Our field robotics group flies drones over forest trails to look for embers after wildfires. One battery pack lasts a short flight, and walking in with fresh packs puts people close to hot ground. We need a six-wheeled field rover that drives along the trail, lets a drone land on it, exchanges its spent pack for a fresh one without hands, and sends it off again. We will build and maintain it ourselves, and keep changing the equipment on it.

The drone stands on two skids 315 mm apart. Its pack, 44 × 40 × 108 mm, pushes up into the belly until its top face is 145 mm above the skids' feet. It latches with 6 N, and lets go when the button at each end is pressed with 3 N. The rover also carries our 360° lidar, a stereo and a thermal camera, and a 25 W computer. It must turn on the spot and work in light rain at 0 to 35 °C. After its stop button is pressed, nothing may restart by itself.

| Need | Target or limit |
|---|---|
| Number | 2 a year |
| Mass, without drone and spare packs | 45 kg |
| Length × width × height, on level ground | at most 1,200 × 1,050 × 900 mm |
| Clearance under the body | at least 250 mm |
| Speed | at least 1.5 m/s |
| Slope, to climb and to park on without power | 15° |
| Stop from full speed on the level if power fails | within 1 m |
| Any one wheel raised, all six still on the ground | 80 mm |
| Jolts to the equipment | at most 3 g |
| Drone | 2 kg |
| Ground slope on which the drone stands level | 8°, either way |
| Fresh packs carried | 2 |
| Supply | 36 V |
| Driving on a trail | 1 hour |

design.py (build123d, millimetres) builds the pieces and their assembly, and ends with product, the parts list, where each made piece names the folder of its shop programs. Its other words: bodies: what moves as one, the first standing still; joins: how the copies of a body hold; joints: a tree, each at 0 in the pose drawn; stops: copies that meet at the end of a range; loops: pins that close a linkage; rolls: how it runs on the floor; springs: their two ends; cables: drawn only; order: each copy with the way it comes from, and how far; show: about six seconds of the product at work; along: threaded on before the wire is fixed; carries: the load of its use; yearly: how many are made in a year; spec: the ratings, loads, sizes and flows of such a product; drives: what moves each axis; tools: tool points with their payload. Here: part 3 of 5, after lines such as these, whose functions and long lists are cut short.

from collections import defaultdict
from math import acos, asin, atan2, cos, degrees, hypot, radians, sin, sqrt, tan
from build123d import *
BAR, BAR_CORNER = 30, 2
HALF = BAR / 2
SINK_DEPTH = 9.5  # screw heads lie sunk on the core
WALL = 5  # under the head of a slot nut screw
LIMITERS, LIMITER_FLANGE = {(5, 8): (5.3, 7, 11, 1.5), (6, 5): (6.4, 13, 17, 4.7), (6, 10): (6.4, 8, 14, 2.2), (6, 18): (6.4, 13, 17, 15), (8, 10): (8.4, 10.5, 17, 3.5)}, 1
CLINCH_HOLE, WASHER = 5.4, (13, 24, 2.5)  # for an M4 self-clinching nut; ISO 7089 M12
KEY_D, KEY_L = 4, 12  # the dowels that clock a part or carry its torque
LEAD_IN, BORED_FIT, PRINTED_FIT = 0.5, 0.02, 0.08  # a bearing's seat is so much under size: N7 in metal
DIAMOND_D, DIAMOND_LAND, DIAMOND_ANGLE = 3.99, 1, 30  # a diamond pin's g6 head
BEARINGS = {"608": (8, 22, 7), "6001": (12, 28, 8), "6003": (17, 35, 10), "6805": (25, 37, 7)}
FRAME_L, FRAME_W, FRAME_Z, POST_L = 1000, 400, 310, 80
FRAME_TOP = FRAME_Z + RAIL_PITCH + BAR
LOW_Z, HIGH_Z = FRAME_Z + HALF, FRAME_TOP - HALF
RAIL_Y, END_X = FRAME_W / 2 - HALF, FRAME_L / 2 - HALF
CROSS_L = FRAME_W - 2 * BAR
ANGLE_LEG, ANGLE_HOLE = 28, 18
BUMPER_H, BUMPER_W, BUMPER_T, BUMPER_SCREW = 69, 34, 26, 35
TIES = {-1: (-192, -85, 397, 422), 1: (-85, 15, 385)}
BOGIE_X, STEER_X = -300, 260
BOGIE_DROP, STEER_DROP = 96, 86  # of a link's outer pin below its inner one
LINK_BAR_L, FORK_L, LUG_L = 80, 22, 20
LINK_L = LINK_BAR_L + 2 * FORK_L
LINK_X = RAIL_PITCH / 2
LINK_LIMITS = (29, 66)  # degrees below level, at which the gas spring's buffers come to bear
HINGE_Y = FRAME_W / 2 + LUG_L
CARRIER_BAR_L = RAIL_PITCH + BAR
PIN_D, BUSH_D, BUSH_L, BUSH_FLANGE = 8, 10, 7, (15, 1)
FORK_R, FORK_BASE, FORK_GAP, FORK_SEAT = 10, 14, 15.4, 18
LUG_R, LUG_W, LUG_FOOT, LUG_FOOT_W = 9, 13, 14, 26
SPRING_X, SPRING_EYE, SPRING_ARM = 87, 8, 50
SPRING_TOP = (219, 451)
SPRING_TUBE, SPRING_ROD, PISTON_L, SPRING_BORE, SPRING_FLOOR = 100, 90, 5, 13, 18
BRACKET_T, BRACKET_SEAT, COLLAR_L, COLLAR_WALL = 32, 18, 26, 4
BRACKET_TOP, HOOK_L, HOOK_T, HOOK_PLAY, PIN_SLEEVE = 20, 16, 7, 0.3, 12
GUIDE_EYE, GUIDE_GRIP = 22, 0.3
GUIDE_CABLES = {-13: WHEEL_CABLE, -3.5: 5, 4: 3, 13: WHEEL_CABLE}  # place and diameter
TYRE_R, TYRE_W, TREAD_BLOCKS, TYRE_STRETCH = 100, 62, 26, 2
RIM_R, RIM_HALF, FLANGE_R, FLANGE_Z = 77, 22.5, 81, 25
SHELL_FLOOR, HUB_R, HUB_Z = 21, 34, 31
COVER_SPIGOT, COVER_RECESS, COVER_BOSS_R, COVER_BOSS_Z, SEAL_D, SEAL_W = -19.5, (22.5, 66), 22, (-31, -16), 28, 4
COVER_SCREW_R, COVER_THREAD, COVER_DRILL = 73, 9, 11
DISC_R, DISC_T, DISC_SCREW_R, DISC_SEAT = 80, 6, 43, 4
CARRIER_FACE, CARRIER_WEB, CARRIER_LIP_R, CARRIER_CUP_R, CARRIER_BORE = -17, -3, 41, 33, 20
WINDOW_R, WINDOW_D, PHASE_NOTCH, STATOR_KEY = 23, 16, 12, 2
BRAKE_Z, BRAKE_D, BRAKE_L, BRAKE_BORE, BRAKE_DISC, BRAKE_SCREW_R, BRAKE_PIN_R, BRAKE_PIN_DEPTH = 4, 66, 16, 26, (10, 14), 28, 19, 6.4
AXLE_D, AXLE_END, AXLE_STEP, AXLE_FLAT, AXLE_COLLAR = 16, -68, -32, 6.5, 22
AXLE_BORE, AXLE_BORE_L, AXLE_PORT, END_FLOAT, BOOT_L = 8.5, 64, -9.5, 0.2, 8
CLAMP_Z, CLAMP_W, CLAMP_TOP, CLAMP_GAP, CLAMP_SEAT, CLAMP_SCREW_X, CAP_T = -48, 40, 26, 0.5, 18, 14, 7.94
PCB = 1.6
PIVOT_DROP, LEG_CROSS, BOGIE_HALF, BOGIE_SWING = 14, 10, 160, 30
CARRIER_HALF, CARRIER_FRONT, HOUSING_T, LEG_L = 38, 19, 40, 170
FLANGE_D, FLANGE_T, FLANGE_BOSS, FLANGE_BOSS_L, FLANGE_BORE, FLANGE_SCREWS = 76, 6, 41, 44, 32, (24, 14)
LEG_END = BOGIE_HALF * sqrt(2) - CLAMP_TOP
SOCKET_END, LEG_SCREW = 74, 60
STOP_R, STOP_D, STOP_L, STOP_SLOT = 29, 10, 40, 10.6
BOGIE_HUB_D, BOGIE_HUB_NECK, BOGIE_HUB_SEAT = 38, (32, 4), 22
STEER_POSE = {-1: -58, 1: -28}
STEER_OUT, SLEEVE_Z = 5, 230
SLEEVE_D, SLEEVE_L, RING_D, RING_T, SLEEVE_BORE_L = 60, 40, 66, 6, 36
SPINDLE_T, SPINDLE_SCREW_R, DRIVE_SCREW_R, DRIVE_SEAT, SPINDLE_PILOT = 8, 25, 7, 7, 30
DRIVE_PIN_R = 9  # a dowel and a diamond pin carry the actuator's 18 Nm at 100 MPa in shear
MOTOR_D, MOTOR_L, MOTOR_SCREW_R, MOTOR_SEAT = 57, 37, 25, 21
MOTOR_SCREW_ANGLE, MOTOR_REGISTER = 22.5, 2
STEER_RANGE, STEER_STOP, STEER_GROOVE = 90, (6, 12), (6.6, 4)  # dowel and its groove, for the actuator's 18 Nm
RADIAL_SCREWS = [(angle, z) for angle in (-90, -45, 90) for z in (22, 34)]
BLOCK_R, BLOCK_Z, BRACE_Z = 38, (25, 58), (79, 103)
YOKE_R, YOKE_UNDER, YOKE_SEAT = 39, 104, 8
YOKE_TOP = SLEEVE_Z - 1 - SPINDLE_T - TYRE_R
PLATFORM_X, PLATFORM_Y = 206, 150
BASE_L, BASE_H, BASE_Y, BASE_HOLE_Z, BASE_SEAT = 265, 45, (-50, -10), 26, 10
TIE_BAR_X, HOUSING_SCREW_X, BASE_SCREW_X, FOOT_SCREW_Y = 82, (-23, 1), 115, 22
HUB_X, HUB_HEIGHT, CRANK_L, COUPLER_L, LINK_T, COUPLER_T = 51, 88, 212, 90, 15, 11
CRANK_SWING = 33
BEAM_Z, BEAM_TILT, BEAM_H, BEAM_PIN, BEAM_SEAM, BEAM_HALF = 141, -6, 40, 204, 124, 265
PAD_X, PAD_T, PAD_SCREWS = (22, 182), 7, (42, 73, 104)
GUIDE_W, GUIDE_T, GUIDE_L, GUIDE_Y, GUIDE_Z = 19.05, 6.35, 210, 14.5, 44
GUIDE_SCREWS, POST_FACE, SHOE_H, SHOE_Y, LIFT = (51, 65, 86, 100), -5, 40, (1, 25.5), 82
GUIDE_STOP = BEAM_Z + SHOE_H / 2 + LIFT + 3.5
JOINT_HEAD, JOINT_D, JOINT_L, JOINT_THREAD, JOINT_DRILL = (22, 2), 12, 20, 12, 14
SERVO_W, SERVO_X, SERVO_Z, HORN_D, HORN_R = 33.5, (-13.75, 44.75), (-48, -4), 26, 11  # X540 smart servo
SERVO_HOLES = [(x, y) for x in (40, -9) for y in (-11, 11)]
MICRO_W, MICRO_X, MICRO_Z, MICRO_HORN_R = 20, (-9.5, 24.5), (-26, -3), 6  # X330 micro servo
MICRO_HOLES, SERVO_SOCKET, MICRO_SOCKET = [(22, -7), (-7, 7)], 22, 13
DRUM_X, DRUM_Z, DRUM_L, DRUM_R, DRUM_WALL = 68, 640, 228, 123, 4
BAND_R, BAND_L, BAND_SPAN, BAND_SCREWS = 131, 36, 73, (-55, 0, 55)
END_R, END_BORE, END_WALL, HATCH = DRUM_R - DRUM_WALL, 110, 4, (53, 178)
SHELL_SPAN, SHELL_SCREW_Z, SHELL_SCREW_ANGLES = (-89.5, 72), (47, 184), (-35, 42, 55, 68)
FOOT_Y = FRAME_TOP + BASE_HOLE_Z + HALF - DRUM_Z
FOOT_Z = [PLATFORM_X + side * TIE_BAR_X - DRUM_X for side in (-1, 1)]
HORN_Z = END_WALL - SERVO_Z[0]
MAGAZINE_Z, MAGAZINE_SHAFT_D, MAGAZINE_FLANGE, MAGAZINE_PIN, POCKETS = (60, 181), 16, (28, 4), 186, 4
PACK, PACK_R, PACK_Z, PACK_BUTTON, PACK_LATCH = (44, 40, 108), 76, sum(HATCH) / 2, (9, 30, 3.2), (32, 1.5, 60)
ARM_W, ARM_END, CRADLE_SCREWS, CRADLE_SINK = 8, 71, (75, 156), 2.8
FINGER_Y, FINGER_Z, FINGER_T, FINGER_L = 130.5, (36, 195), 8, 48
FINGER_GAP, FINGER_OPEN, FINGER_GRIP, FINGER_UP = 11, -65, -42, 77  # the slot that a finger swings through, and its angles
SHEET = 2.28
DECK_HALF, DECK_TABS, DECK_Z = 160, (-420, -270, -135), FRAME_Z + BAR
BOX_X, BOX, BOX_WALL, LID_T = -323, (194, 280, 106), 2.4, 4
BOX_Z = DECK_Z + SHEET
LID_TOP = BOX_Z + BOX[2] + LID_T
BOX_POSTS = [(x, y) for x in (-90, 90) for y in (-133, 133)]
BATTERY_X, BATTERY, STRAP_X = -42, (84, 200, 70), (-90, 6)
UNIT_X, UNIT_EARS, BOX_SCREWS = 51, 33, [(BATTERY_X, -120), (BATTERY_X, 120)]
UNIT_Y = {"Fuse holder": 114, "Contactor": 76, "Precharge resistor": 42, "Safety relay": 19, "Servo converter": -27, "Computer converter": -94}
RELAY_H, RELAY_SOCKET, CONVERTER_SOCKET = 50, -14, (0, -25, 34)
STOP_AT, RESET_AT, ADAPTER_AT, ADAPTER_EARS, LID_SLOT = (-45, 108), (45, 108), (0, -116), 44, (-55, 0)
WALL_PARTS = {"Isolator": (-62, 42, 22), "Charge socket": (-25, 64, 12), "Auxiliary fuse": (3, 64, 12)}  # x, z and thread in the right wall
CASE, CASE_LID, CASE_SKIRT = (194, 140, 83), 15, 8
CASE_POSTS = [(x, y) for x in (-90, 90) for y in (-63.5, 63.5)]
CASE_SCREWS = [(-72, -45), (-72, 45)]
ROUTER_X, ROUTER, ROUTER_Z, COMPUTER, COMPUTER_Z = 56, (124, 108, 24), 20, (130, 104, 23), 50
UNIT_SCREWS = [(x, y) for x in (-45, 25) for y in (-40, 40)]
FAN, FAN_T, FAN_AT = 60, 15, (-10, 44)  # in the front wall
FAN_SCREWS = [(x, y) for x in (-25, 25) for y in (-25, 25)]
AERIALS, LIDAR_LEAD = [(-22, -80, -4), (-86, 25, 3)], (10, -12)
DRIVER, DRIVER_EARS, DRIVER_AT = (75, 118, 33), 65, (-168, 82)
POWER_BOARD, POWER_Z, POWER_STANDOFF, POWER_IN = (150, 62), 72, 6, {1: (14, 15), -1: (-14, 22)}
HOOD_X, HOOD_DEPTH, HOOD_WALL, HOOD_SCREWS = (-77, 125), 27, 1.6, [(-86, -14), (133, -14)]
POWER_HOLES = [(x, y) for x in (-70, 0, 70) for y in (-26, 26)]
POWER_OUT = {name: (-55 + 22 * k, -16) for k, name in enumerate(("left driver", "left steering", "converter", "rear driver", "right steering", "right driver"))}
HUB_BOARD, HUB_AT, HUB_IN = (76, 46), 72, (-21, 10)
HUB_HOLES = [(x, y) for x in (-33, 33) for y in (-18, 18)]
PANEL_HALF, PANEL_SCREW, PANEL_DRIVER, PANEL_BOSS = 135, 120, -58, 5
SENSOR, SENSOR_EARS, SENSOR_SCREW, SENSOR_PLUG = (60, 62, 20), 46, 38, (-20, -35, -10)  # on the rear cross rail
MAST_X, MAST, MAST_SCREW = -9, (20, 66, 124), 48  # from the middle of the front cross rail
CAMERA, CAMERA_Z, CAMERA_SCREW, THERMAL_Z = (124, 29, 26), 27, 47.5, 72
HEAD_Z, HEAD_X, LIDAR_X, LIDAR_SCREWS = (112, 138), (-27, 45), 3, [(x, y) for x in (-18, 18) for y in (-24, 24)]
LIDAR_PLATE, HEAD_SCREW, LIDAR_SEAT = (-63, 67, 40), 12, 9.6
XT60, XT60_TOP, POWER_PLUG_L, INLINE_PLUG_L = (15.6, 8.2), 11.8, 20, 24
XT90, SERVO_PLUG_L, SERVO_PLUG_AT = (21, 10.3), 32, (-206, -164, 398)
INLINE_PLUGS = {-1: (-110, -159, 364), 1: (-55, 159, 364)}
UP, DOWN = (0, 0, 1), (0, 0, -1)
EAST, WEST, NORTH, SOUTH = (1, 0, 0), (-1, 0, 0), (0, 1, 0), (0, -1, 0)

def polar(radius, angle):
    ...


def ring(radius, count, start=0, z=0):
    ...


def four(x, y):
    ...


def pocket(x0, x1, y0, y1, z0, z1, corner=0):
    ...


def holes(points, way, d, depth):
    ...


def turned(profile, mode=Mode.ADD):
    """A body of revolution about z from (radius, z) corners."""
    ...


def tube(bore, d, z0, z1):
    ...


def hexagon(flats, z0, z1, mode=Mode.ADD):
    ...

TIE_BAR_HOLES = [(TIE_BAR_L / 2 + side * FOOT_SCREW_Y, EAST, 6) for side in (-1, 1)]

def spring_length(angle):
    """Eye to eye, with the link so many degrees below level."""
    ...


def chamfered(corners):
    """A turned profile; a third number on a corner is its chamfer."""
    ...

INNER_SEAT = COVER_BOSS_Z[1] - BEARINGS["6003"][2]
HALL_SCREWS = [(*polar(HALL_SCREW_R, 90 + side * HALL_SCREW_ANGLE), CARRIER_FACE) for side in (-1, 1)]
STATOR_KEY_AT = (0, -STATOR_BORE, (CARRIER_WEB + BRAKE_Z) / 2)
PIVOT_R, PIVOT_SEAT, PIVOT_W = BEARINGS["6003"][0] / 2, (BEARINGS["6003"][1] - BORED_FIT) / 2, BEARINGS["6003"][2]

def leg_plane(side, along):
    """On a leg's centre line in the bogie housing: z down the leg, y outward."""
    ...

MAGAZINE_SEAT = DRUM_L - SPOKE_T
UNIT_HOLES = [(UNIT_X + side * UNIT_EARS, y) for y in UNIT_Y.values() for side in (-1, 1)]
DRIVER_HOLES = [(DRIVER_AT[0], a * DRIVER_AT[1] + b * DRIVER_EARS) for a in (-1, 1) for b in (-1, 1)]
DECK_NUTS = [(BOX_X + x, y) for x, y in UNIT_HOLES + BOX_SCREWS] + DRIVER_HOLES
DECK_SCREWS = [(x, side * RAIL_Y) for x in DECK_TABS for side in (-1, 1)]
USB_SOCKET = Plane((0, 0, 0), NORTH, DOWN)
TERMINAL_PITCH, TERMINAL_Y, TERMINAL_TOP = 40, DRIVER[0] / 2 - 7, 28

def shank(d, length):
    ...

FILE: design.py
def make_button_screw(d, length):
    head, key = {2.5: (4.7, 1.5), 3: (5.7, 2), 4: (7.6, 2.5), 5: (9.5, 3), 6: (10.5, 4)}[d]
    height = 0.55 * d
    with BuildPart() as screw:
        turned(shank(d, length) + [(head / 2, 0), (head / 2, 0.15 * height), (0.43 * head, 0.55 * height), (0.25 * head, height), (0, height)])
        hexagon(key, 0.4 * height, height, Mode.SUBTRACT)
    return screw.part


def make_tapping_screw(d, length):
    head, height = 1.9 * d, 0.83 * d
    with BuildPart() as screw:
        turned([(0, -length), (0.1 * d, -length), (d / 2, 0.8 * d - length), (d / 2, 0), (head / 2, 0), (head / 2, 0.58 * height), (0.32 * head, height), (0, height)])
        pocket(-0.5 * d, 0.5 * d, -0.1 * d, 0.1 * d, 0.46 * height, height)
        pocket(-0.1 * d, 0.1 * d, -0.5 * d, 0.5 * d, 0.46 * height, height)
    return screw.part


def make_shoulder_screw(length):
    """ISO 7379: 8 mm f9 shoulder, M6 thread."""
    with BuildPart() as screw:
        turned(shank(6, length + 11)[:3] + [(3, -length), (3.98, -length), (3.98, 0), (6.5, 0), (6.5, 5), (6, 5.5), (0, 5.5)])
        hexagon(4, 2.2, 5.5, Mode.SUBTRACT)
    return screw.part


def make_nut(d, collar=0):
    flats, height = {4: (7, 3.2), 6: (10, 5.2), 12: (18, 10.8)}[d]
    with BuildPart() as nut:
        hexagon(flats, 0, height)
        if collar:
            turned([(0, height), (0.47 * flats, height), (0.4 * flats, height + collar), (0, height + collar)])
        holes([(0, 0, 0)], UP, d, height + collar)
    return nut.part


def make_insert(d, length):
    with BuildPart() as insert:
        tube(d, d + 1, -length, 0)
    return insert.part


def make_limiter(size, length):
    bore, outside, flange, _ = LIMITERS[size, length]
    with BuildPart() as limiter:
        tube(bore, outside, -length, 0)
        tube(bore, flange, -LIMITER_FLANGE, 0)
    return limiter.part


def make_washer():
    with BuildPart() as washer:
        tube(*WASHER[:2], 0, WASHER[2])
    return washer.part


def make_clinch_nut():
    with BuildPart() as nut:
        tube(4, CLINCH_HOLE, -0.9, 0)
        tube(4, 7.9, 0, 2)
    return nut.part


def make_dowel(d, length):
    with BuildPart() as dowel:
        turned(chamfered([(0, 0), (d / 2, 0, d / 10), (d / 2, length, d / 10), (0, length)]))
    return dowel.part


def make_diamond_pin():
    """Its head is relieved to two lands: they bear along y, and take up an error in the holes' distance along x."""
    slope = tan(radians(DIAMOND_ANGLE))
    tip = sqrt(DIAMOND_D ** 2 - DIAMOND_LAND ** 2) / 2 + DIAMOND_LAND / 2 / slope
    with BuildPart() as pin:
        turned(chamfered([(0, 0), (KEY_D / 2, 0, KEY_D / 10), (KEY_D / 2, KEY_L / 2), (DIAMOND_D / 2, KEY_L / 2), (DIAMOND_D / 2, KEY_L, KEY_D / 10), (0, KEY_L)]))
        with BuildSketch(Plane.XY.offset(KEY_L / 2)):
            Circle(KEY_D)
            Polygon((tip * slope, 0), (0, tip), (-tip * slope, 0), (0, -tip), align=None, mode=Mode.SUBTRACT)
        extrude(amount=KEY_L / 2, mode=Mode.SUBTRACT)
    return pin.part


def make_link_bush():
    flange, thick = BUSH_FLANGE
    with BuildPart() as bush:
        turned(chamfered([(PIN_D / 2 + 0.015, thick - BUSH_L), (BUSH_D / 2, thick - BUSH_L), (BUSH_D / 2, 0), (flange / 2, 0), (flange / 2, thick, LEAD_IN), (PIN_D / 2 + 0.015, thick)]))
    return bush.part


def make_pin_sleeve():
    with BuildPart() as sleeve:
        tube(PIN_D + 0.03, PIN_SLEEVE, 0, BRACKET_T)
    return sleeve.part


def make_lip_seal():
    with BuildPart() as seal:
        turned([(SEAL_D / 2, 0), (SEAL_D / 2, SEAL_W), (12.6, SEAL_W), (12.6, 1.2), (10.2, 1.2), (9.6, 3.4), (8.5, 2.8), (9.2, 0)])
    return seal.part


def make_inner_ring(name):
    bore, outside, width = BEARINGS[name]
    with BuildPart() as inner:
        tube(bore, bore + 0.32 * (outside - bore), 0, width)
    return inner.part


def make_outer_ring(name):
    bore, outside, width = BEARINGS[name]
    split = (bore + 0.32 * (outside - bore)) / 2 + 0.03
    with BuildPart() as outer:
        turned(chamfered([(split, 0), (outside / 2, 0, 0.3), (outside / 2, width, 0.3), (split, width)]))
    return outer.part


# ======================================================================== where each copy goes, and in which order

PLACES, BODIES = defaultdict(list), {"frame": []}
ORDER, JOINS, JOINTS, LOOPS, STOPS, SPRINGS, DRIVES, ROLLERS, CABLES = [], [], [], [], [], [], [], [], []
SIDES = {-1: "left", 1: "right"}
FINGERS_OPEN, FINGERS_GRIP = ({f"{end} finger": angle for end in ("front", "rear")} for angle in (FINGER_OPEN, FINGER_GRIP))
FLIP, CROSSWISE = Rot(180, 0, 0), Rot(0, 0, -90)


def at(origin, z=UP, x=None):
    return Location(Plane(origin, x_dir=x, z_dir=z))


def facing(origin, side):
    """A frame whose -y points outward on that side of the rover."""
    return at(origin, UP, (-side, 0, 0))


def point(place, x=0, y=0, z=0):
    return [round(v, 4) for v in (place * Pos(x, y, z)).position]


def direction(place, way=UP):
    return [round(v, 6) for v in (place * Pos(way)).position - place.position]


def copy_of(piece, body, place):
    PLACES[piece].append(place)
    name = f"{piece}-{len(PLACES[piece])}"
    BODIES.setdefault(body, []).append(name)
    return name


def put(steps, piece, body, *places, come=UP, travel=30):
    """Copies that come along their own axis 'come'; those that come the same way share a step."""
    names, last = [], None
    for place in places:
        names.append(copy_of(piece, body, place))
        if last and last["from"] == direction(place, come):
            last["put"].append(names[-1])
        else:
            steps.append(last := {"put": [names[-1]], "from": direction(place, come), "travel": travel})
    return names[0] if len(names) == 1 else names


def put_unit(steps, parts, way, travel=30):
    """The parts of one bought unit, each as (piece, body, place)."""
    names = [copy_of(*part) for part in parts]
    steps.append({"put": names, "from": list(way), "travel": travel})
    return names


def put_group(steps, name, bench, way, travel):
    steps += [{"group": name, "steps": bench}, {"put": ["@" + name], "from": list(way), "travel": travel}]


def screws(steps, kind, d, length, body, *places, sunk=0):
    """Machine screws without a locknut go in with medium thread locker."""
    return put(steps, f"{kind} screw {'' if kind == 'Tapping' else 'M'}{d}x{length}", body, *places, travel=length + sunk + 2)


def limiters(steps, size, length, body, *seats, sunk=0):
    put(steps, f"Limiter M{size}x{length}", body, *seats, travel=length + sunk + 5)


def each(place, points, way=UP):
    return [place * at(p, way) for p in points]


def slot_nuts(steps, body, *seats):
    """A seat lies on a profile's face, z outward and x along the slot."""
    for seat in seats:
        put(steps, "Slot nut", body, seat, travel=10)
        steps[-1]["turn"] = {"at": point(seat), "axis": direction(seat), "angle": 90}


def slot_screws(steps, body, *seats, sunk=0):
    """On bare plastic, which carries no wheel load, they are tightened to 1 Nm."""
    screws(steps, "Button", 6, 12, body, *[seat * Pos(0, 0, WALL) for seat in seats], sunk=sunk)


def sleeved_screws(steps, body, *seats, bright=False):
    """Through steel limiters that stand on the profile, they are tightened to 5 Nm."""
    heads = [seat * Pos(0, 0, WALL) for seat in seats]
    put(steps, "Bright limiter M6x5" if bright else "Limiter M6x5", body, *heads, travel=2 * WALL)
    screws(steps, "Cap" if bright else "Button", 6, 12, body, *heads)


def dowels(steps, body, host, *places):
    """Pressed into their host; each place is on the dowel's inner end."""
    for place in places:
        join(host, put(steps, f"Dowel {KEY_D}x{KEY_L}", body, place, travel=KEY_L))


def bolt_on(piece, place, seats, come=UP, travel=30, sunk=0):
    """A piece on the frame, held by slot nuts."""
    seats = [place * seat for seat in seats]
    slot_nuts(ORDER, "frame", *seats)
    name = put(ORDER, piece, "frame", place, come=come, travel=travel)
    slot_screws(ORDER, "frame", *seats, sunk=sunk)
    return name


def join(first, *others, how="press"):
    JOINS.extend([other, first, how] for other in others)


def inserts(steps, size, body, host, seats):
    join(host, *put(steps, f"Insert M{size}x10", body, *seats))  # set with a hot iron, not pressed cold


def bearing(steps, size, place, shaft_body, housing_body, housing=None, come=UP, travel=30, shaft=None):
    """Pressed into its housing, or onto its shaft."""
    inner, outer = put_unit(steps, [(f"Bearing {size} inner ring", shaft_body, place), (f"Bearing {size} outer ring", housing_body, place)], direction(place, come), travel)
    if shaft:
        join(shaft, inner)
    else:
        join(housing, outer)
    return inner


def hinge(name, on, moves, where, axis, **more):
    JOINTS.append({"name": name, "type": "hinge", "on": on, "moves": moves, "at": list(where), "axis": list(axis), **more})


def drive(joint, by, rated, peak, speed, brake=False):
    DRIVES.append({"joint": joint, "by": by, "rated": rated, "peak": peak, "speed": speed, "brake": brake})


def lay_frame():
    def tier(z, left, right):
        rails = [put(ORDER, left, "frame", at((-FRAME_L / 2, -RAIL_Y, z), EAST, NORTH), come=NORTH)]
        put(ORDER, "Cross rail", "frame", *[at((end * END_X, -CROSS_L / 2, z), NORTH, UP) for end in (-1, 1)], come=EAST, travel=40)
        rails.append(put(ORDER, right, "frame", at((-FRAME_L / 2, RAIL_Y, z), EAST, SOUTH), come=SOUTH))
        for end, side in four(1, 1):
            corner = at((end * (END_X - HALF), side * CROSS_L / 2, z), (0, 0, end * side), (-end, 0, 0))
            bolt_on("Corner bracket", corner, [at((ANGLE_HOLE, 0, 0), NORTH, EAST), at((0, ANGLE_HOLE, 0), EAST, NORTH)], come=(1, 1, 0))
            for step, sideways in zip(ORDER[-2:], (EAST, NORTH)):  # slipped in between the ribs, then driven home
                travel = step.pop("travel")
                step["path"] = [[v * travel for v in step.pop("from")], [v * BAR for v in direction(corner, sideways)]]
        return rails

    rails = tier(LOW_Z, "Rail B", "Rail A")
    seats = [at((x, y, DECK_Z), UP, EAST) for x, y in DECK_SCREWS]
    slot_nuts(ORDER, "frame", *seats)
    bench = []
    deck = put(bench, "Deck", "frame", Pos(0, 0, DECK_Z))
    join(deck, *put(bench, "Clinch nut M4", "frame", *[at((x, y, DECK_Z), DOWN) for x, y in DECK_NUTS]))
    put_group(ORDER, "deck", bench, UP, 30)
    screws(ORDER, "Button", 6, 10, "frame", *[seat * Pos(0, 0, SHEET) for seat in seats])
    corners = four(END_X, RAIL_Y)
    put(ORDER, "Post", "frame", *[Pos(x, y, FRAME_Z + BAR) for x, y in corners])
    screws(ORDER, "Cap", 8, 35, "frame", *[at((x, y, FRAME_Z + SINK_DEPTH), DOWN) for x, y in corners], sunk=SINK_DEPTH)
    tier(HIGH_Z, "Rail A", "Rail B")
    screws(ORDER, "Cap", 8, 35, "frame", *[at((x, y, FRAME_TOP - SINK_DEPTH)) for x, y in corners], sunk=SINK_DEPTH)
    for side in SIDES:
        for z, x_dir in ((HIGH_Z, SOUTH), (LOW_Z, NORTH)):
            bolt_on("Bumper", at((-FRAME_L / 2, side * RAIL_Y, z), WEST, x_dir), [at((0, -BUMPER_SCREW, 0), UP, NORTH)], sunk=BUMPER_T)
    return dict(zip(SIDES, rails))


def lay_lug(steps, piece, body, place):
    name = put(steps, piece, body, place, come=DOWN)
    screws(steps, "Cap", 6, 30, body, place * Pos(0, 0, LUG_L + BAR - SINK_DEPTH), sunk=SINK_DEPTH)
    join(name, *put(steps, "Link bush", body, *[place * at((side * LUG_W / 2, 0, 0), (side, 0, 0)) for side in (-1, 1)], travel=10))


def lay_pin(body, head, way, length):
    place = at(head, way)
    put(ORDER, f"Shoulder screw 8x{length}", body, place, travel=length + 13)
    put(ORDER, "Locknut M6", body, place * Pos(0, 0, -length) * FLIP, travel=12)


def lay_wheel(steps, name, body, hub, steered=False):
    """A hub motor in its clamp. The hub's z points outward and its y toward the leg."""
    wheel, bench, stator, cover_bench = f"{name} wheel", [], [], []
    axle = put(stator, "Wheel axle", body, hub)
    join(axle, put(stator, "Port grommet", body, hub * at((0, AXLE_COLLAR / 2, AXLE_PORT), NORTH), travel=10))
    carrier = put(stator, "Stator carrier", body, hub, travel=50)
    dowels(stator, body, carrier, hub * at(STATOR_KEY_AT, SOUTH) * Pos(0, 0, STATOR_KEY - KEY_L))
    core, _ = put_unit(stator, [("Stator core", body, hub), ("Stator windings", body, hub)], direction(hub), 50)
    put_unit(stator, [("Wheel brake", body, hub * Pos(0, 0, BRAKE_Z)), ("Brake disc", wheel, hub * Pos(0, 0, BRAKE_Z))], direction(hub))
    screws(stator, "Cap", 3, 12, body, *each(hub, ring(BRAKE_SCREW_R, 3, 0, CARRIER_WEB), DOWN))
    put(stator, "Hall board", body, hub * Pos(0, 0, CARRIER_FACE - PCB), come=DOWN)
    screws(stator, "Button", 3, 6, body, *each(hub * Pos(0, 0, -PCB), HALL_SCREWS, DOWN))
    cover = put(cover_bench, "Motor cover", wheel, hub)
    inner = bearing(cover_bench, "6003", hub * Pos(0, 0, INNER_SEAT), body, wheel, cover)
    put_group(stator, f"{name} cover", cover_bench, direction(hub, DOWN), 60)  # a sleeve presses on the inner ring through the seal's bore, with the axle's far end on the anvil
    join(cover, put(stator, "Lip seal", wheel, hub * Pos(0, 0, COVER_BOSS_Z[0] + SEAL_W) * FLIP, travel=45))
    shell = put(bench, "Rotor shell", wheel, hub)
    bearing(bench, "6001", hub * Pos(0, 0, SHELL_FLOOR), body, wheel, shell, DOWN, 55)
    dowels(bench, wheel, shell, *each(hub, ring(BRAKE_PIN_R, 3, 0, SHELL_FLOOR + BRAKE_PIN_DEPTH), DOWN))
    magnets = put(bench, "Magnet ring", wheel, hub, come=DOWN, travel=45)
    tyre = put(bench, "Tyre", wheel, hub, come=DOWN, travel=60)
    put_group(bench, f"{name} stator", stator, direction(hub, DOWN), 65)  # the greased journal slides into the 6001
    # The cover's face and the disc's screws are set in silicone sealant
    screws(bench, "Button", 4, 10, wheel, *each(hub, ring(COVER_SCREW_R, 6, 0, -FLANGE_Z), DOWN))
    put(bench, "Steered wheel disc" if steered else "Wheel disc", wheel, hub * Pos(0, 0, FLANGE_Z))
    screws(bench, "Button", 3, 8, wheel, *each(hub, ring(DISC_SCREW_R, 6, 0, FLANGE_Z + DISC_SEAT)), sunk=2)
    if steered:
        join(shell, put(bench, "Hub cap", wheel, hub * Pos(0, 0, HUB_Z)), how="glue")
    join(axle, carrier, inner)
    join(carrier, core, how="glue")
    join(shell, magnets, how="glue")
    join(shell, tyre)

    clamp = hub * Pos(0, 0, CLAMP_Z) * Rot(-90, 0, 0)
    put(steps, "Axle clamp", body, clamp, come=DOWN)
    screws(steps, "Cap", 8, 25, body, clamp * Pos(0, 0, CLAMP_SEAT) * FLIP, sunk=CLAMP_SEAT + AXLE_FLAT)
    put_group(steps, wheel, bench, direction(hub), 110)
    cap = put(steps, "Clamp cap", body, clamp * Pos(0, 0, -AXLE_FLAT - CAP_T), come=DOWN, travel=15)
    screws(steps, "Cap", 6, 20, body, *each(clamp, [(side * CLAMP_SCREW_X, 0, -AXLE_FLAT - CAP_T) for side in (-1, 1)], DOWN))
    join(cap, axle, how="clamp")
    join(axle, put(steps, "Axle boot", body, hub * Pos(0, 0, AXLE_END), come=DOWN, travel=10))
    axis = direction(hub)
    hinge(wheel, body, wheel, point(hub), axis if axis[1] > 0 else direction(hub, DOWN))
    drive(wheel, [core, magnets], 5, 14, 1200, brake=True)
    if not steered:
        ROLLERS.append([wheel, tyre])
    return body, hub


def lay_carrier_bar(steps, name, body, place, seats, travel):
    bench = []
    bar = put(bench, "Carrier bar", body, place)
    slot_nuts(bench, body, *seats)
    put_group(steps, name, bench, direction(place), travel)
    return bar

def lay_bogie(steps, name, body, frame):
    bogie, pivot = f"{name} bogie", frame * at((0, -CARRIER_FRONT, -PIVOT_DROP), SOUTH, EAST)
    carrier = put(steps, "Bogie carrier", body, frame)
    inserts(steps, 5, body, carrier, each(pivot, [(x, y, 0) for x, y in four(*FLANGE_SCREWS)]))
    for z, tier in ((-LINK_X, "lower"), (LINK_X, "upper")):
        place, seat = frame * at((-CARRIER_BAR_L / 2, 0, z), EAST, SOUTH), frame * at((0, HALF, z), NORTH, EAST)
        bar = lay_carrier_bar(steps, f"{name} {tier} bar", body, place, [seat], CARRIER_BAR_L)
        sleeved_screws(steps, body, seat)
        join(bar, *put(steps, "End cap", body, place * FLIP, place * Pos(0, 0, CARRIER_BAR_L)))
    for x, z in four(LINK_X, LINK_X):
        lay_lug(steps, "Rail lug", body, frame * at((x, HALF + LUG_L, z), SOUTH, EAST))
    bench = []
    flange = put(bench, "Bogie flange", body, pivot)
    rings = [bearing(bench, "6003", pivot * Pos(0, 0, -FLANGE_BOSS_L), bogie, body, flange, DOWN)]
    shaft = put(bench, "Bogie shaft", bogie, pivot, come=DOWN, travel=100)
    put(bench, "Bogie spacer", bogie, pivot * Pos(0, 0, PIVOT_W - FLANGE_BOSS_L), travel=90)
    rings.append(bearing(bench, "6003", pivot * Pos(0, 0, FLANGE_T - PIVOT_W), bogie, body, flange, travel=60))
    put_group(steps, f"{name} pivot", bench, direction(pivot), 60)
    screws(steps, "Button", 5, 12, body, *each(pivot, [(x, y, FLANGE_T - 3) for x, y in four(*FLANGE_SCREWS)]), sunk=3)

    bench, place = [], pivot * Pos(0, 0, FLANGE_T + 1)
    housing = put(bench, "Bogie housing", bogie, place)
    join(housing, put(bench, "Bogie hub", bogie, place, travel=45), how="glue")
    dowel = put(bench, f"Dowel {STOP_D}x{STOP_L}", bogie, place * Pos(0, -STOP_R, -FLANGE_T), come=DOWN, travel=STOP_L)
    join(housing, dowel, how="glue")
    join(shaft, *rings)
    for side, end in ((-1, "A"), (1, "B")):
        leg_bench, on_leg = [], leg_plane(side, LEG_SCREW)
        seats = [place * at(on_leg.origin + normal * HALF, normal, on_leg.z_dir) for normal in (Vector(UP), Vector(side, 1, 0).normalized())]
        leg = place * Location(leg_plane(side, LEG_END - LEG_L))
        put(leg_bench, "Bogie leg", bogie, leg)
        slot_nuts(leg_bench, bogie, *seats)
        put_group(bench, f"{name} leg {end}", leg_bench, direction(leg), SOCKET_END)
        sleeved_screws(bench, bogie, *seats, bright=True)
    put_group(steps, bogie, bench, direction(place), 50)
    put(steps, "Washer M12", bogie, place * Pos(0, 0, BOGIE_HUB_SEAT))
    put(steps, "Locknut M12", bogie, place * Pos(0, 0, BOGIE_HUB_SEAT + WASHER[2]))
    hinge(bogie, body, bogie, point(place), direction(place), range=[-BOGIE_SWING, BOGIE_SWING])
    STOPS.extend({"joint": bogie, "at": end, "between": [dowel, flange]} for end in (-BOGIE_SWING, BOGIE_SWING))
    hubs = []
    for side in (-1, 1):
        hub = place * at((side * BOGIE_HALF, -BOGIE_HALF - LEG_CROSS, HOUSING_T / 2 - CLAMP_Z), UP, (1, side, 0))
        hubs.append(lay_wheel(steps, name if point(hub)[0] < BOGIE_X else name.replace("front", "middle"), bogie, hub))
    return hubs


def lay_steering(steps, name, body, frame, side):
    steering, width = f"{name} steering", BEARINGS["6805"][2]
    head = frame * Pos(0, -STEER_OUT, SLEEVE_Z - frame.position.Z)
    spun = head * Rot(0, 0, STEER_POSE[side])
    put(steps, "Steering block", body, head)
    bench = []
    put(bench, "Steering sleeve", body, head)
    motor = put_unit(bench, [("Steering motor", body, head * Pos(0, 0, SLEEVE_L)), ("Steering output", steering, spun * Pos(0, 0, SLEEVE_L))], UP)
    screws(bench, "Cap", 3, 25, body, *each(head, ring(MOTOR_SCREW_R, 4, MOTOR_SCREW_ANGLE, MOTOR_SEAT), DOWN), sunk=MOTOR_SEAT)
    put_group(steps, f"{name} steering drive", bench, DOWN, 95)
    screws(steps, "Cap", 4, 10, body, *[head * at((*polar(BLOCK_R - 4, angle), z), (*polar(1, angle), 0)) for angle, z in RADIAL_SCREWS], sunk=4)
    bench = []
    spindle = put(bench, "Steering spindle", steering, spun)
    bearing(bench, "6805", head, steering, body, shaft=spindle, travel=45)
    put(bench, "Steering spacer", body, head * Pos(0, 0, width), travel=35)
    bearing(bench, "6805", head * Pos(0, 0, SLEEVE_BORE_L - width), steering, body, shaft=spindle)  # a flat ring presses on both its rings, until it meets the spacer
    round_seat, diamond_seat = (spun * at((x, y, z), UP, (x, y, 0)) for x, y, z in ring(DRIVE_PIN_R, 2, 45, SLEEVE_L - 1 - KEY_L / 2))
    dowels(bench, steering, spindle, round_seat)
    join(spindle, put(bench, "Diamond pin", steering, diamond_seat, travel=KEY_L),
         put(bench, "Dowel {}x{}".format(*STEER_STOP), steering, spun * Pos(0, SPINDLE_SCREW_R, -1 - SPINDLE_T), come=DOWN))
    put_group(steps, f"{name} spindle", bench, DOWN, 60)
    screws(steps, "Cap", 4, 40, steering, *each(spun, ring(DRIVE_SCREW_R, 4, 0, DRIVE_SEAT), DOWN), sunk=16)
    seats = {x: [head * at((x, STEER_OUT - HALF, sum(z) / 2), SOUTH, UP) for z in (BLOCK_Z, BRACE_Z)] for x in (-LINK_X, LINK_X)}
    bars = [lay_carrier_bar(steps, f"{name} upright {end}", body, frame * at((x, 0, -CARRIER_BAR_L / 2), UP, SOUTH), seats[x], 80) for x, end in zip(seats, "AB")]
    put(steps, "Steering brace", body, head * Pos(0, 0, BRACE_Z[0]), travel=65)
    sleeved_screws(steps, body, *seats[-LINK_X], *seats[LINK_X])
    for x, bar in zip(seats, bars):
        join(bar, put(steps, "End cap", body, frame * Pos(x, 0, CARRIER_BAR_L / 2)))
    for x, z in four(LINK_X, LINK_X):
        lay_lug(steps, "Upright lug", body, frame * at((x, HALF + LUG_L, z), SOUTH, EAST))
    yoke = spun * Pos(0, 0, TYRE_R - SLEEVE_Z)
    join(put(steps, "Wheel yoke", steering, yoke, come=DOWN), put(steps, "Yoke post", steering, yoke * Pos(0, -CLAMP_Z, CLAMP_TOP), come=DOWN, travel=65), how="glue")
    seats = each(yoke, ring(SPINDLE_SCREW_R, 4, 45, YOKE_TOP - YOKE_SEAT), DOWN)
    limiters(steps, 5, YOKE_SEAT, steering, *seats, sunk=9)
    screws(steps, "Cap", 5, 16, steering, *seats, sunk=9)
    hinge(steering, body, steering, point(head), UP, range=[end * STEER_RANGE - STEER_POSE[side] for end in (-1, 1)])
    drive(steering, motor, 7, 18, 240)
    return [lay_wheel(steps, name, steering, yoke * at((0, 0, 0), SOUTH, EAST), steered=True)]


def lay_station(name, x, side, drop):
    """Four links in a parallelogram, their carrier and the gas spring."""
    reach, angle = sqrt(LINK_L ** 2 - drop ** 2), degrees(asin(drop / LINK_L))
    span, carrier, axis = Vector(0, side * reach, -drop), f"{name} carrier", (side, 0, 0)
    links = {f"{name} {tier} link {end}": (Vector(x + way * LINK_X, side * HINGE_Y, z), way)
             for tier, z in (("upper", HIGH_Z), ("lower", LOW_Z)) for end, way in (("A", -1), ("B", 1))}
    lead, *_, sprung = links
    for link, (root, way) in links.items():
        lay_lug(ORDER, "Rail lug", "frame", at(root, (0, -side, 0), EAST))
    for link, (root, way) in links.items():
        bench, forks = [], [at(root, span, EAST), at(root + span, -span, EAST)]
        put(bench, "Spring link bar" if link == sprung else "Link bar", link, forks[0] * Pos(0, 0, FORK_L))
        if link == sprung:
            put(bench, "Spring collar", link, forks[0] * Pos(0, 0, SPRING_ARM), come=DOWN, travel=45)
        for fork in forks:
            put(bench, "Link fork", link, fork, come=DOWN)
            screws(bench, "Cap", 8, 20, link, fork * Pos(0, 0, FORK_SEAT) * FLIP, sunk=FORK_SEAT + FORK_R)
        put_group(ORDER, link, bench, span.normalized(), 30)
        lay_pin(link, root + (way * HALF, 0, 0), (way, 0, 0), BAR)

    suspension, spring = f"{name} suspension", f"{name} spring"
    travel = [round(angle - limit, 2) for limit in reversed(LINK_LIMITS)]
    hinge(suspension, "frame", lead, links[lead][0], axis, range=travel)
    hinge(carrier, lead, carrier, links[lead][0] + span, axis)
    for link in list(links)[1:]:
        hinge(link, "frame", link, links[link][0], axis)
        LOOPS.append({"between": [link, carrier], "at": list(links[link][0] + span), "axis": axis})

    bench, frame = [], facing((x, side * (HINGE_Y + reach + LUG_L + HALF), (LOW_Z + HIGH_Z) / 2 - drop), side)
    hubs = lay_bogie(bench, name, carrier, frame) if x == BOGIE_X else lay_steering(bench, name, carrier, frame, side)
    put_group(ORDER, carrier, bench, (0, side, 0), 60)
    for link, (root, way) in links.items():
        lay_pin(link, root + span + (way * HALF, 0, 0), (way, 0, 0), BAR)

    top = Vector(x + SPRING_X, side * SPRING_TOP[0], SPRING_TOP[1])
    bottom = Vector(x + SPRING_X, side * HINGE_Y, LOW_Z) + span * (SPRING_ARM / LINK_L)
    bracket = facing((x + SPRING_X + (SPRING_EYE + BRACKET_T) / 2, side * FRAME_W / 2, FRAME_TOP), side)
    seat = bracket * at((0, HALF, 0), UP, EAST)
    slot_nuts(ORDER, "frame", seat)
    join(put(ORDER, "Spring bracket", "frame", bracket, come=SOUTH, travel=40), put(ORDER, "Pin sleeve", "frame", at(top + (SPRING_EYE / 2, 0, 0), EAST)), how="glue")
    limiters(ORDER, 6, BRACKET_SEAT, "frame", seat * Pos(0, 0, BRACKET_SEAT), sunk=BRACKET_TOP - BRACKET_SEAT)
    screws(ORDER, "Button", 6, 25, "frame", seat * Pos(0, 0, BRACKET_SEAT), sunk=BRACKET_TOP - BRACKET_SEAT)  # 5 Nm
    upper, lower = (f"{spring} rod", at(top, bottom - top, EAST)), (f"{spring} tube", at(bottom, top - bottom, EAST))
    rod, _, droop, bump, coil = put_unit(ORDER, [("Gas spring rod", *upper), ("Gas spring tube", *lower), ("Droop buffer", *lower), ("Bump buffer", *lower),
                                                 ("Front strut coil" if x == BOGIE_X else "Rear strut coil", lower[0], lower[1] * Pos(0, 0, SPRING_FLOOR))], (0, side, 0), 60)
    SPRINGS.append({"copy": coil, "from": [lower[0], point(lower[1], z=SPRING_FLOOR)], "to": [upper[0], point(upper[1], z=SPRING_ROD)]})
    lay_pin("frame", top + (SPRING_EYE / 2 + BRACKET_T, 0, 0), EAST, SPRING_EYE + BRACKET_T)
    lay_pin(sprung, bottom + (SPRING_EYE / 2, 0, 0), EAST, 55)
    hinge(f"{spring} eye", "frame", f"{spring} rod", top, axis)
    stroke = [round(spring_length(limit) - spring_length(angle), 2) for limit in LINK_LIMITS]
    JOINTS.append({"name": spring, "type": "slide", "on": f"{spring} rod", "moves": f"{spring} tube", "at": list(bottom), "axis": list((bottom - top).normalized()), "range": stroke})
    LOOPS.append({"between": [f"{spring} tube", sprung], "at": list(bottom), "axis": axis})
    STOPS.extend({"joint": suspension, "at": end, "between": [rod, buffer]} for end, buffer in zip(travel, (droop, bump)))
    bolt_on("Cable guide", at((x, side * FRAME_W / 2, LOW_Z), (0, side, 0), (-side, 0, 0)), [at((0, 0, 0), UP, EAST)], sunk=8)
    return frame, hubs


def panel_part(steps, piece, size, place, wall):
    put(steps, piece, "frame", place, travel=35)
    put(steps, f"Panel nut M{size}", "frame", place * Pos(0, 0, -wall) * FLIP)


def plug_in(steps, plug, host, *sockets):
    """Into these sockets of every copy of the host."""
    for k, place in enumerate(PLACES[host], 1):
        for socket in sockets:
            join(f"{host}-{k}", put(steps, plug, "frame", place * socket, travel=25))


def lay_electrics():
    box, lid, bench = Pos(BOX_X, 0, BOX_Z), Pos(BOX_X, 0, LID_TOP), []
    put(bench, "Battery box", "frame", box * CROSSWISE)
    for piece, (x, z, size) in WALL_PARTS.items():
        panel_part(bench, piece, size, box * at((x, BOX[1] / 2, z), NORTH, EAST), BOX_WALL)
    put_group(ORDER, "battery box", bench, UP, 120)
    screws(ORDER, "Button", 4, 8, "frame", *each(box, [(x, y, BOX_WALL) for x, y in BOX_SCREWS]))
    for piece, y in UNIT_Y.items():
        put(ORDER, piece, "frame", box * Pos(UNIT_X, y, BOX_WALL), travel=110)
    plug_in(ORDER, "Lid plug", "Safety relay", Pos(RELAY_SOCKET, 0, RELAY_H))
    plug_in(ORDER, "Computer plug", "Computer converter", Pos(CONVERTER_SOCKET))
    screws(ORDER, "Button", 4, 10, "frame", *each(box, [(x, y, BOX_WALL + 3) for x, y in UNIT_HOLES]))
    put(ORDER, "Battery", "frame", box * Pos(BATTERY_X, 0, BOX_WALL), travel=110)
    put(ORDER, "Battery strap", "frame", box * Pos(0, 0, BOX_WALL + BATTERY[2]), travel=40)
    screws(ORDER, "Tapping", 3.5, 16, "frame", *each(box, [(x, 0, BOX_WALL + BATTERY[2] + 5) for x in STRAP_X]), sunk=30)
    put(ORDER, "Motor driver", "frame", *[at((DRIVER_AT[0], side * DRIVER_AT[1], BOX_Z), UP, SOUTH) for side in SIDES], travel=110)
    screws(ORDER, "Button", 4, 8, "frame", *[Pos(x, y, BOX_Z + 3) for x, y in DRIVER_HOLES])
    put(ORDER, "Power board", "frame", POWER_PLACE)
    screws(ORDER, "Tapping", 2.9, 9.5, "frame", *each(POWER_PLACE, [(x, y, PCB) for x, y in POWER_HOLES]), sunk=25)
    hood = POWER_PLACE * Pos(0, 0, -POWER_STANDOFF)
    put(ORDER, "Power hood", "frame", hood)
    screws(ORDER, "Tapping", 2.9, 9.5, "frame", *each(hood, [(x, y, 3) for x, y in HOOD_SCREWS]), sunk=25)
    put(ORDER, "Power plug", "frame", *each(POWER_PLACE, [(x, y, XT60_TOP) for x, y in POWER_OUT.values()]))
    put(ORDER, "Inline plug", "frame", *[Pos(x, y, z - INLINE_PLUG_L / 2) for x, y, z in INLINE_PLUGS.values()])
    put(ORDER, "Platform plug", "frame", Pos(SERVO_PLUG_AT) * Pos(0, 0, -SERVO_PLUG_L / 2))

    bench, top_bench, top = [], [], lid * Pos(0, 0, CASE[2])
    put(bench, "Battery lid", "frame", lid * CROSSWISE)
    join(put(bench, "Computer box", "frame", lid), put(bench, "Lid grommet", "frame", lid * Pos(*LID_SLOT, BOX_WALL)))
    screws(bench, "Tapping", 3.5, 16, "frame", *each(lid, [(x, y, -LID_T) for x, y in CASE_SCREWS], DOWN))
    fan = lid * at((BOX_WALL - CASE[0] / 2, *FAN_AT), EAST, NORTH)
    put(bench, "Fan", "frame", fan)
    screws(bench, "Button", 4, 25, "frame", *each(fan, [(x, y, -BOX_WALL) for x, y in FAN_SCREWS], DOWN))
    put(bench, "Locknut M4", "frame", *each(fan, [(x, y, FAN_T) for x, y in FAN_SCREWS]), travel=12)
    put(bench, "Radio router", "frame", lid * Pos(ROUTER_X, 0, ROUTER_Z), travel=70)
    screws(bench, "Cap", 3, 30, "frame", *each(lid, [(ROUTER_X + x, y, -LID_T) for x, y in UNIT_SCREWS], DOWN))
    for piece, where in (("Stop button", STOP_AT), ("Reset button", RESET_AT)):
        panel_part(bench, piece, 22, lid * Pos(*where, 0), LID_T)
    put(bench, "Bus adapter", "frame", lid * Pos(*ADAPTER_AT, 0))
    screws(bench, "Tapping", 2.9, 9.5, "frame", *each(lid, [(ADAPTER_AT[0] + side * ADAPTER_EARS, ADAPTER_AT[1], 3) for side in (-1, 1)]))
    put_group(ORDER, "boxes", bench, UP, 50)
    screws(ORDER, "Tapping", 3.5, 16, "frame", *each(lid, [(x, y, 0) for x, y in BOX_POSTS]))
    join(put(top_bench, "Computer lid", "frame", top), put(top_bench, "Lidar grommet", "frame", top * Pos(*LIDAR_LEAD, 3)))
    put(top_bench, "Computer", "frame", lid * Pos(ROUTER_X, 0, COMPUTER_Z), come=DOWN)
    screws(top_bench, "Cap", 3, 20, "frame", *each(top, [(ROUTER_X + x, y, 3) for x, y in UNIT_SCREWS]))
    put(top_bench, "Aerial", "frame", *each(top, AERIALS))
    put(top_bench, "Nut M6", "frame", *each(top, [(x, y, z - (4 if z < 0 else 3)) for x, y, z in AERIALS], DOWN))
    put_group(ORDER, "computer", top_bench, UP, 50)
    screws(ORDER, "Tapping", 3.5, 16, "frame", *each(top, [(x, y, 3) for x, y in CASE_POSTS]))

    bolt_on("Rear panel", PANEL_PLACE, [at((x, y, 0), UP, EAST) for x, y in four(PANEL_SCREW, LINK_X)])
    put(ORDER, "Motor driver", "frame", PANEL_PLACE * Pos(PANEL_DRIVER, 0, WALL))
    ears = [PANEL_DRIVER + side * DRIVER_EARS for side in SIDES]
    screws(ORDER, "Button", 4, 16, "frame", *each(PANEL_PLACE, [(x, 0, 0) for x in ears], DOWN))
    put(ORDER, "Locknut M4", "frame", *each(PANEL_PLACE, [(x, 0, WALL + 3) for x in ears]))
    plug_in(ORDER, "Wheel plug", "Motor driver", *[Pos(side * TERMINAL_PITCH, TERMINAL_Y, TERMINAL_TOP) for side in SIDES])
    put(ORDER, "Servo hub board", "frame", HUB_PLACE)
    screws(ORDER, "Tapping", 2.9, 9.5, "frame", *each(HUB_PLACE, [(x, y, PCB) for x, y in HUB_HOLES]))
    bolt_on("Rear sensor", SENSOR_PLACE, [at((side * SENSOR_SCREW, 0, 0), UP, EAST) for side in SIDES])


def lay_mast():
    front, bench = MAST_X - MAST[0] / 2, []
    put(bench, "Mast", "frame", MAST_PLACE)
    for piece, z, size, pitch in (("Depth camera", CAMERA_Z, 4, CAMERA_SCREW), ("Thermal camera", THERMAL_Z, 3, 9)):
        put(bench, piece, "frame", MAST_PLACE * at((front, 0, z), WEST, SOUTH))
        screws(bench, "Cap", size, 10, "frame", *each(MAST_PLACE, [(front + 5, side * pitch, z) for side in SIDES], EAST), sunk=MAST[0])
        plug_in(bench, "USB plug", piece, Location(USB_SOCKET))
    seats = [MAST_PLACE * at((0, side * MAST_SCREW, 0), UP, NORTH) for side in SIDES]
    slot_nuts(ORDER, "frame", *seats)
    put_group(ORDER, "mast", bench, UP, 30)
    slot_screws(ORDER, "frame", *seats)
    bench, plate = [], MAST_PLACE * Pos(LIDAR_X, 0, HEAD_Z[1])
    put(bench, "Mast head", "frame", MAST_PLACE)
    put(bench, "Lidar plate", "frame", plate)
    put_unit(bench, [(piece, "frame", plate * Pos(0, 0, SHEET)) for piece in ("Lidar", "Lidar dome")], UP)
    screws(bench, "Cap", 3, 16, "frame", *each(plate, [(x, y, -LIDAR_SEAT) for x, y in LIDAR_SCREWS], DOWN), sunk=17)
    put_group(ORDER, "mast head", bench, UP, 30)
    screws(ORDER, "Tapping", 3.5, 19, "frame", *each(MAST_PLACE, [(HEAD_X[0], side * HEAD_SCREW, HEAD_Z[0] + 6) for side in SIDES], WEST))


def base_screws(steps, frame, xs, size, length):
    seats = each(frame, [(x, BASE_Y[1] - BASE_SEAT, BASE_HOLE_Z) for x in xs], SOUTH)
    limiters(steps, size, BASE_SEAT, "frame", *seats, sunk=30)
    screws(steps, "Cap", size, length, "frame", *seats, sunk=30)


def lay_lift(steps, side):
    """Two servos, cranks and couplers under one landing beam, whose middle slides on the guide bar."""
    name, frame, outward = SIDES[side], facing((PLATFORM_X, side * PLATFORM_Y, FRAME_TOP), side), (0, side, 0)
    shoe, beam, bench = f"{name} shoe", f"{name} beam", []

    def lying(where, angle=0, layer=0):
        return at((PLATFORM_X + where.X, side * (PLATFORM_Y + layer), FRAME_TOP + where.Y), outward, (cos(radians(angle)), 0, sin(radians(angle))))

    def slope(vector):
        return degrees(atan2(vector.Y, vector.X))

    middle, arms = Vector(0, BEAM_Z), {}
    for way, end in ((-1, "front"), (1, "rear")):
        hub, pin = Vector(way * HUB_X, HUB_HEIGHT), middle + Vector(*polar(way * BEAM_PIN, BEAM_TILT))
        reach = (pin - hub).length
        angle = slope(pin - hub) - way * degrees(acos((CRANK_L ** 2 + reach ** 2 - COUPLER_L ** 2) / (2 * CRANK_L * reach)))
        arms[f"{name} {end}"] = way, hub, angle, hub + Vector(*polar(CRANK_L, angle)), pin

    housing = put(bench, "Servo housing", "frame", frame)
    inserts(bench, 6, "frame", housing, each(frame, [(x, BASE_Y[1], BASE_HOLE_Z) for x in HOUSING_SCREW_X], SOUTH))
    for arm, (way, hub, angle, elbow, pin) in arms.items():
        case = lying(hub, -90)
        servo = put_unit(bench, [("Servo", "frame", case), ("Servo horn", f"{arm} crank", lying(hub, angle))], (0, -side, 0), 60)
        screws(bench, "Button", 2.5, 8, "frame", *each(case, [(x, y, -1) for x, y in SERVO_HOLES[:2]]))
        hinge(f"{arm} crank", "frame", f"{arm} crank", point(case), (0, -way, 0), range=[0, CRANK_SWING])
        if way < 0:
            JOINTS[-1].update(range=[2 * BEAM_TILT, 2 * BEAM_TILT + CRANK_SWING], after={f"{name} rear crank": 1 - 2 * BEAM_TILT})
        drive(f"{arm} crank", servo, 2.1, 10.6, 180)  # a 2 kg drone asks 1.6 to 2.2 Nm of each, for the seconds of a swap; between swaps the beam rests on its stop
    put(bench, "Guide bar", "frame", frame * Pos(0, GUIDE_Y, GUIDE_Z), travel=85)
    screws(bench, "Button", 4, 25, "frame", *each(frame, [(0, POST_FACE, z) for z in GUIDE_SCREWS], SOUTH))
    shoe_bench, centre_pin = [], lying(middle, 0, LINK_T - BEARINGS["608"][2] - JOINT_L)
    slider = put(shoe_bench, "Guide shoe", shoe, frame * Pos(0, 0, BEAM_Z))
    pivot = put(shoe_bench, "Joint pin", shoe, centre_pin, come=DOWN, travel=45)
    join(slider, pivot)
    put_group(bench, shoe, shoe_bench, UP, 140)
    stop = screws(bench, "Cap", 4, 6, "frame", frame * at((0, GUIDE_Y + GUIDE_T, GUIDE_STOP), NORTH))
    put_group(steps, f"{name} servo housing", bench, UP, 60)
    base_screws(steps, frame, HOUSING_SCREW_X, 6, 20)
    JOINTS.append({"name": f"{name} lift", "type": "slide", "on": "frame", "moves": shoe, "at": point(centre_pin), "axis": UP, "range": [0, LIFT]})
    STOPS.extend([{"joint": f"{name} lift", "at": 0, "between": [slider, housing]}, {"joint": f"{name} lift", "at": LIFT, "between": [slider, stop]}])
    hinge(beam, shoe, beam, point(centre_pin), NORTH)

    bench, place, pins = [], lying(middle, BEAM_TILT), {}
    core = put(bench, "Beam middle", beam, place)
    join(pivot, bearing(bench, "608", centre_pin * Pos(0, 0, JOINT_L), shoe, beam, core))
    for arm, (way, hub, angle, elbow, pin) in arms.items():
        half = place * Rot(0, 0, 90 - 90 * way)
        end = put(bench, "Beam arm", beam, half)
        screws(bench, "Tapping", 4.2, 19, beam, *each(half, [(x, 0, LINK_T + PAD_T) for x in PAD_SCREWS]))
        pins[arm] = put(bench, "Joint pin", beam, lying(pin), come=DOWN, travel=35)
        join(end, pins[arm])
    put_group(steps, beam, bench, outward, 30)
    screws(steps, "Button", 5, 10, shoe, centre_pin * Pos(0, 0, JOINT_L + BEARINGS["608"][2]))
    for arm, (way, hub, angle, elbow, pin) in arms.items():
        crank, coupler, bench = f"{arm} crank", f"{arm} coupler", []
        lever = put(bench, "Crank", crank, lying(hub, angle))
        elbow_pin = put(bench, "Joint pin", crank, lying(elbow), come=DOWN, travel=35)
        join(lever, elbow_pin)
        put_group(steps, crank, bench, outward, 40)
        screws(steps, "Cap", 2.5, 16, crank, *each(lying(hub, angle), ring(HORN_R, 8, 0, LINK_T - 3)), sunk=3)
        bench = []
        link = put(bench, "Coupler", coupler, lying(elbow, slope(pin - elbow), LINK_T + 1))
        for where, body, journal in ((elbow, crank, elbow_pin), (pin, beam, pins[arm])):
            join(journal, bearing(bench, "608", lying(where, 0, JOINT_L), body, coupler, link))
        put_group(steps, coupler, bench, outward, 30)
        for where, body in ((elbow, crank), (pin, beam)):
            screws(steps, "Button", 5, 10, body, lying(where, 0, JOINT_L + BEARINGS["608"][2]))
        hinge(coupler, crank, coupler, point(lying(elbow)), NORTH)
        LOOPS.append({"between": [coupler, beam], "at": point(lying(pin)), "axis": NORTH})


def lay_drum(steps):
    drum, bench = DRUM_PLACE, []
    plates = [put(steps, "Drive plate", "frame", drum * CROSSWISE)]
    case, horn = drum * at((0, 0, HORN_Z), UP, SOUTH), drum * Pos(0, 0, HORN_Z)
    servo = put_unit(bench, [("Servo", "frame", case), ("Servo horn", "magazine", horn)], direction(drum))
    shaft = put(bench, "Magazine shaft", "magazine", drum)
    screws(bench, "Cap", 2.5, 8, "magazine", *each(horn, ring(HORN_R, 4, 0, MAGAZINE_FLANGE[1])))
    put_group(steps, "magazine drive", bench, direction(drum), 80)
    screws(steps, "Button", 2.5, 8, "frame", *each(drum, [(y, -x, 0) for x, y in SERVO_HOLES], DOWN))
    bench, packs = [], []
    put(bench, "Magazine", "magazine", drum)
    for k in range(POCKETS):
        arm = drum * Rot(0, 0, k * 360 / POCKETS)
        cradle = put(bench, "Pack cradle", "magazine", arm, come=NORTH)
        screws(bench, "Tapping", 2.9, 9.5, "magazine", *each(arm, [(0, PACK_R - CRADLE_SINK, z) for z in CRADLE_SCREWS], NORTH), sunk=PACK[1])
        if k % 2:  # every second cradle waits empty for a spent pack
            side = k - 2
            pack, seat = f"{SIDES[side]} pack", arm * Pos(0, PACK_R, PACK_Z)
            STOPS.append({"joint": pack, "at": 0, "between": [put(bench, "Drone pack", pack, seat, come=NORTH, travel=40), cradle]})
            packs.append({"name": pack, "type": "slide", "on": "magazine", "moves": pack, "at": point(seat), "axis": direction(seat, NORTH), "range": [0, LIFT],
                          "comes_out": True, "holds_by": "load",  # only the rising drone takes it out; off the top station the drum's shell cages it
                          "after": {**FINGERS_OPEN, "magazine": side * 360 / POCKETS}})
    put_group(steps, "magazine", bench, direction(drum), 175)
    screws(steps, "Cap", 4, 25, "magazine", drum * at((0, 12, MAGAZINE_PIN), NORTH))
    bench = []
    plates.append(put(bench, "Spoke plate", "frame", drum * CROSSWISE))
    join(shaft, bearing(bench, "6001", drum * Pos(0, 0, MAGAZINE_SEAT), "magazine", "frame", plates[1], DOWN, 55))
    put_group(steps, "spoke plate", bench, direction(drum), 55)
    hinge("magazine", "frame", "magazine", point(drum), EAST, after=FINGERS_OPEN)
    JOINTS.extend(packs)
    drive("magazine", servo, 2.1, 10.6, 180)
    for plate, foot, z, away, end in zip(plates, FOOT_Z, FINGER_Z, (-1, 1), ("front", "rear")):
        inserts(steps, 6, "frame", plate, each(drum, [(side * FOOT_SCREW_Y, FOOT_Y, foot) for side in SIDES], SOUTH))
        finger, case = f"{end} finger", drum * at((FINGER_T / 2, FINGER_Y, z), WEST, (0, 0, away))
        micro = put_unit(steps, [("Micro servo", "frame", case), ("Micro servo horn", finger, case)], UP)
        screws(steps, "Cap", 2, 8, "frame", *each(case, [(x, y, MICRO_Z[0] - 4) for x, y in MICRO_HOLES], DOWN))
        put(steps, "Gripper finger", finger, drum * at((-away * FINGER_T / 2, FINGER_Y, z), (away, 0, 0), (0, 0, -away)), come=NORTH)
        screws(steps, "Cap", 2, 12, finger, *each(case, ring(MICRO_HORN_R, 2, 0, FINGER_T)))
        hinge(finger, "frame", finger, point(case), (0, away, 0), range=[FINGER_OPEN, FINGER_UP])
        drive(finger, micro, 0.2, 0.9, 390)  # 5 N on a button that asks 3 N; it reaches its gripping angle only if the pack is seated
    for side, turn in ((-1, 180), (1, 0)):
        put(steps, f"{SIDES[side].capitalize()} drum shell", "frame", drum * CROSSWISE, come=(0, side, 0), travel=130)
        for angle in SHELL_SCREW_ANGLES:
            x, y = polar(1, angle)
            screws(steps, "Tapping", 2.9, 9.5, "frame", *each(drum, [(side * x * (END_R + 2), y * (END_R + 2), z) for z in SHELL_SCREW_Z], (side * x, y, 0)), sunk=2)
        band = drum * Rot(0, 0, turn)
        put(steps, "Drum band", "frame", band * CROSSWISE, come=DOWN, travel=45)
        screws(steps, "Tapping", 2.9, 9.5, "frame", *each(band, [(*polar((END_R + END_BORE) / 2, angle), -3) for angle in BAND_SCREWS], DOWN))


def lay_platform():
    bench, drum = [], []
    frames = [facing((PLATFORM_X, side * PLATFORM_Y, FRAME_TOP), side) for side in SIDES]
    put(bench, "Base beam", "frame", frames[0])
    bars = [frames[0] * at((way * TIE_BAR_X, BASE_Y[1], BASE_HOLE_Z), NORTH, DOWN) for way in (-1, 1)]
    put(bench, "Tie bar", "frame", *bars)
    put(bench, "Base beam", "frame", frames[1], come=SOUTH)
    for frame in frames:
        base_screws(bench, frame, (-TIE_BAR_X, TIE_BAR_X), 8, 25)
    for side in SIDES:
        lay_lift(bench, side)
    lay_drum(drum)
    put_group(bench, "drum", drum, UP, 230)
    screws(bench, "Cap", 6, 30, "frame", *[bar * at((HALF - SINK_DEPTH, 0, z), EAST) for bar in bars for z, _, _ in TIE_BAR_HOLES], sunk=SINK_DEPTH)
    seats = [frame * at((way * BASE_SCREW_X, PLATFORM_Y - RAIL_Y, 0), UP, EAST) for frame in frames for way in (-1, 1)]
    slot_nuts(ORDER, "frame", *seats)
    put_group(ORDER, "platform", bench, UP, 60)
    slot_screws(ORDER, "frame", *seats, sunk=BASE_H)


POWER_PLACE = at((BOX_X + BOX[0] / 2 + POWER_STANDOFF, 0, BOX_Z + POWER_Z), EAST, NORTH)
PANEL_PLACE = at((END_X - HALF, 0, (LOW_Z + HIGH_Z) / 2), WEST, SOUTH)
HUB_PLACE = PANEL_PLACE * Pos(HUB_AT, 0, WALL + PANEL_BOSS)
SENSOR_PLACE = at((FRAME_L / 2, 0, HIGH_Z), EAST, NORTH)
MAST_PLACE = Pos(-END_X, 0, FRAME_TOP)
DRUM_PLACE = at((DRUM_X, 0, DRUM_Z), EAST, NORTH)

LOWER_RAILS = lay_frame()
STATIONS = {(end, side): lay_station(f"{SIDES[side]} {end}", x, side, drop)
            for end, x, drop in (("front", BOGIE_X, BOGIE_DROP), ("rear", STEER_X, STEER_DROP)) for side in SIDES}
lay_electrics()
lay_mast()
lay_platform()
for tie_side, ties in TIES.items():
    join(LOWER_RAILS[tie_side], *put(ORDER, "Cable tie", "frame", *[at((x, tie_side * RAIL_Y, LOW_Z), EAST, (0, -tie_side, 0)) for x in ties]), how="tie")
    ORDER[-1] = {"put": ORDER[-1]["put"], "in_place": "tied"}


# ======================================================================== cables

RED, BLACK_LEAD, GREY_LEAD = "#c0281e plastic", "black rubber", "grey rubber"
PORT_TOP, LUG_TOP, MAIN_LEAD = 8.7, 9.9, 6.5
LANE_Y, GUIDE_AT = CROSS_L / 2 - 3.5, (FRAME_W / 2 + 6, LOW_Z + GUIDE_EYE)
IN_BOX, ON_LID = Pos(BOX_X, 0, BOX_Z + BOX_WALL), Pos(BOX_X, 0, LID_TOP)
POWER_CABLE_X, CAN_CABLE_X, WHEEL_CABLE_X = list(GUIDE_CABLES)[1:]
DRIVERS = dict(zip((-1, 1, 0), PLACES["Motor driver"]))


def stop(where, way=None, body="frame", across=None):
    return {"at": Vector(where), "way": way and Vector(way).normalized(), "body": body, "across": across}


def on(place, where, way=None, body="frame"):
    return stop(point(place, *where), way and direction(place, way), body)


def course(stops):
    """A bare point lies on the frame; a stop without a direction is passed smoothly."""
    stops = [dict(item) if isinstance(item, dict) else stop(item) for item in stops]
    for before, here, after in zip(stops, stops[1:], stops[2:]):
        arriving, leaving = here["at"] - before["at"], after["at"] - here["at"]
        here["way"] = here["way"] or (arriving.normalized() * leaving.length + leaving.normalized() * arriving.length).normalized()
    return stops


def cable(d, finish, *stops):
    CABLES.append({"d": d, "finish": finish, "through": [[s["body"], [round(v, 2) for v in s["at"]], [round(v, 3) for v in s["way"]]] for s in course(stops)]})


def pair(d, across, *stops):
    """A red and a black lead side by side."""
    for pole, finish in ((1, RED), (-1, BLACK_LEAD)):
        side, lead = Vector(across), course(stops)
        for here in lead:
            side = Vector(here["across"] or side)
            side = (side - here["way"] * side.dot(here["way"])).normalized()
            here["at"] += side * pole * (d / 2 + 0.2)
        cable(d, finish, *lead)


def lane(side, z, *xs):
    """Along the inner face of a lower rail, under its ties."""
    return [stop((x, side * LANE_Y, z), EAST, across=UP) for x in xs]
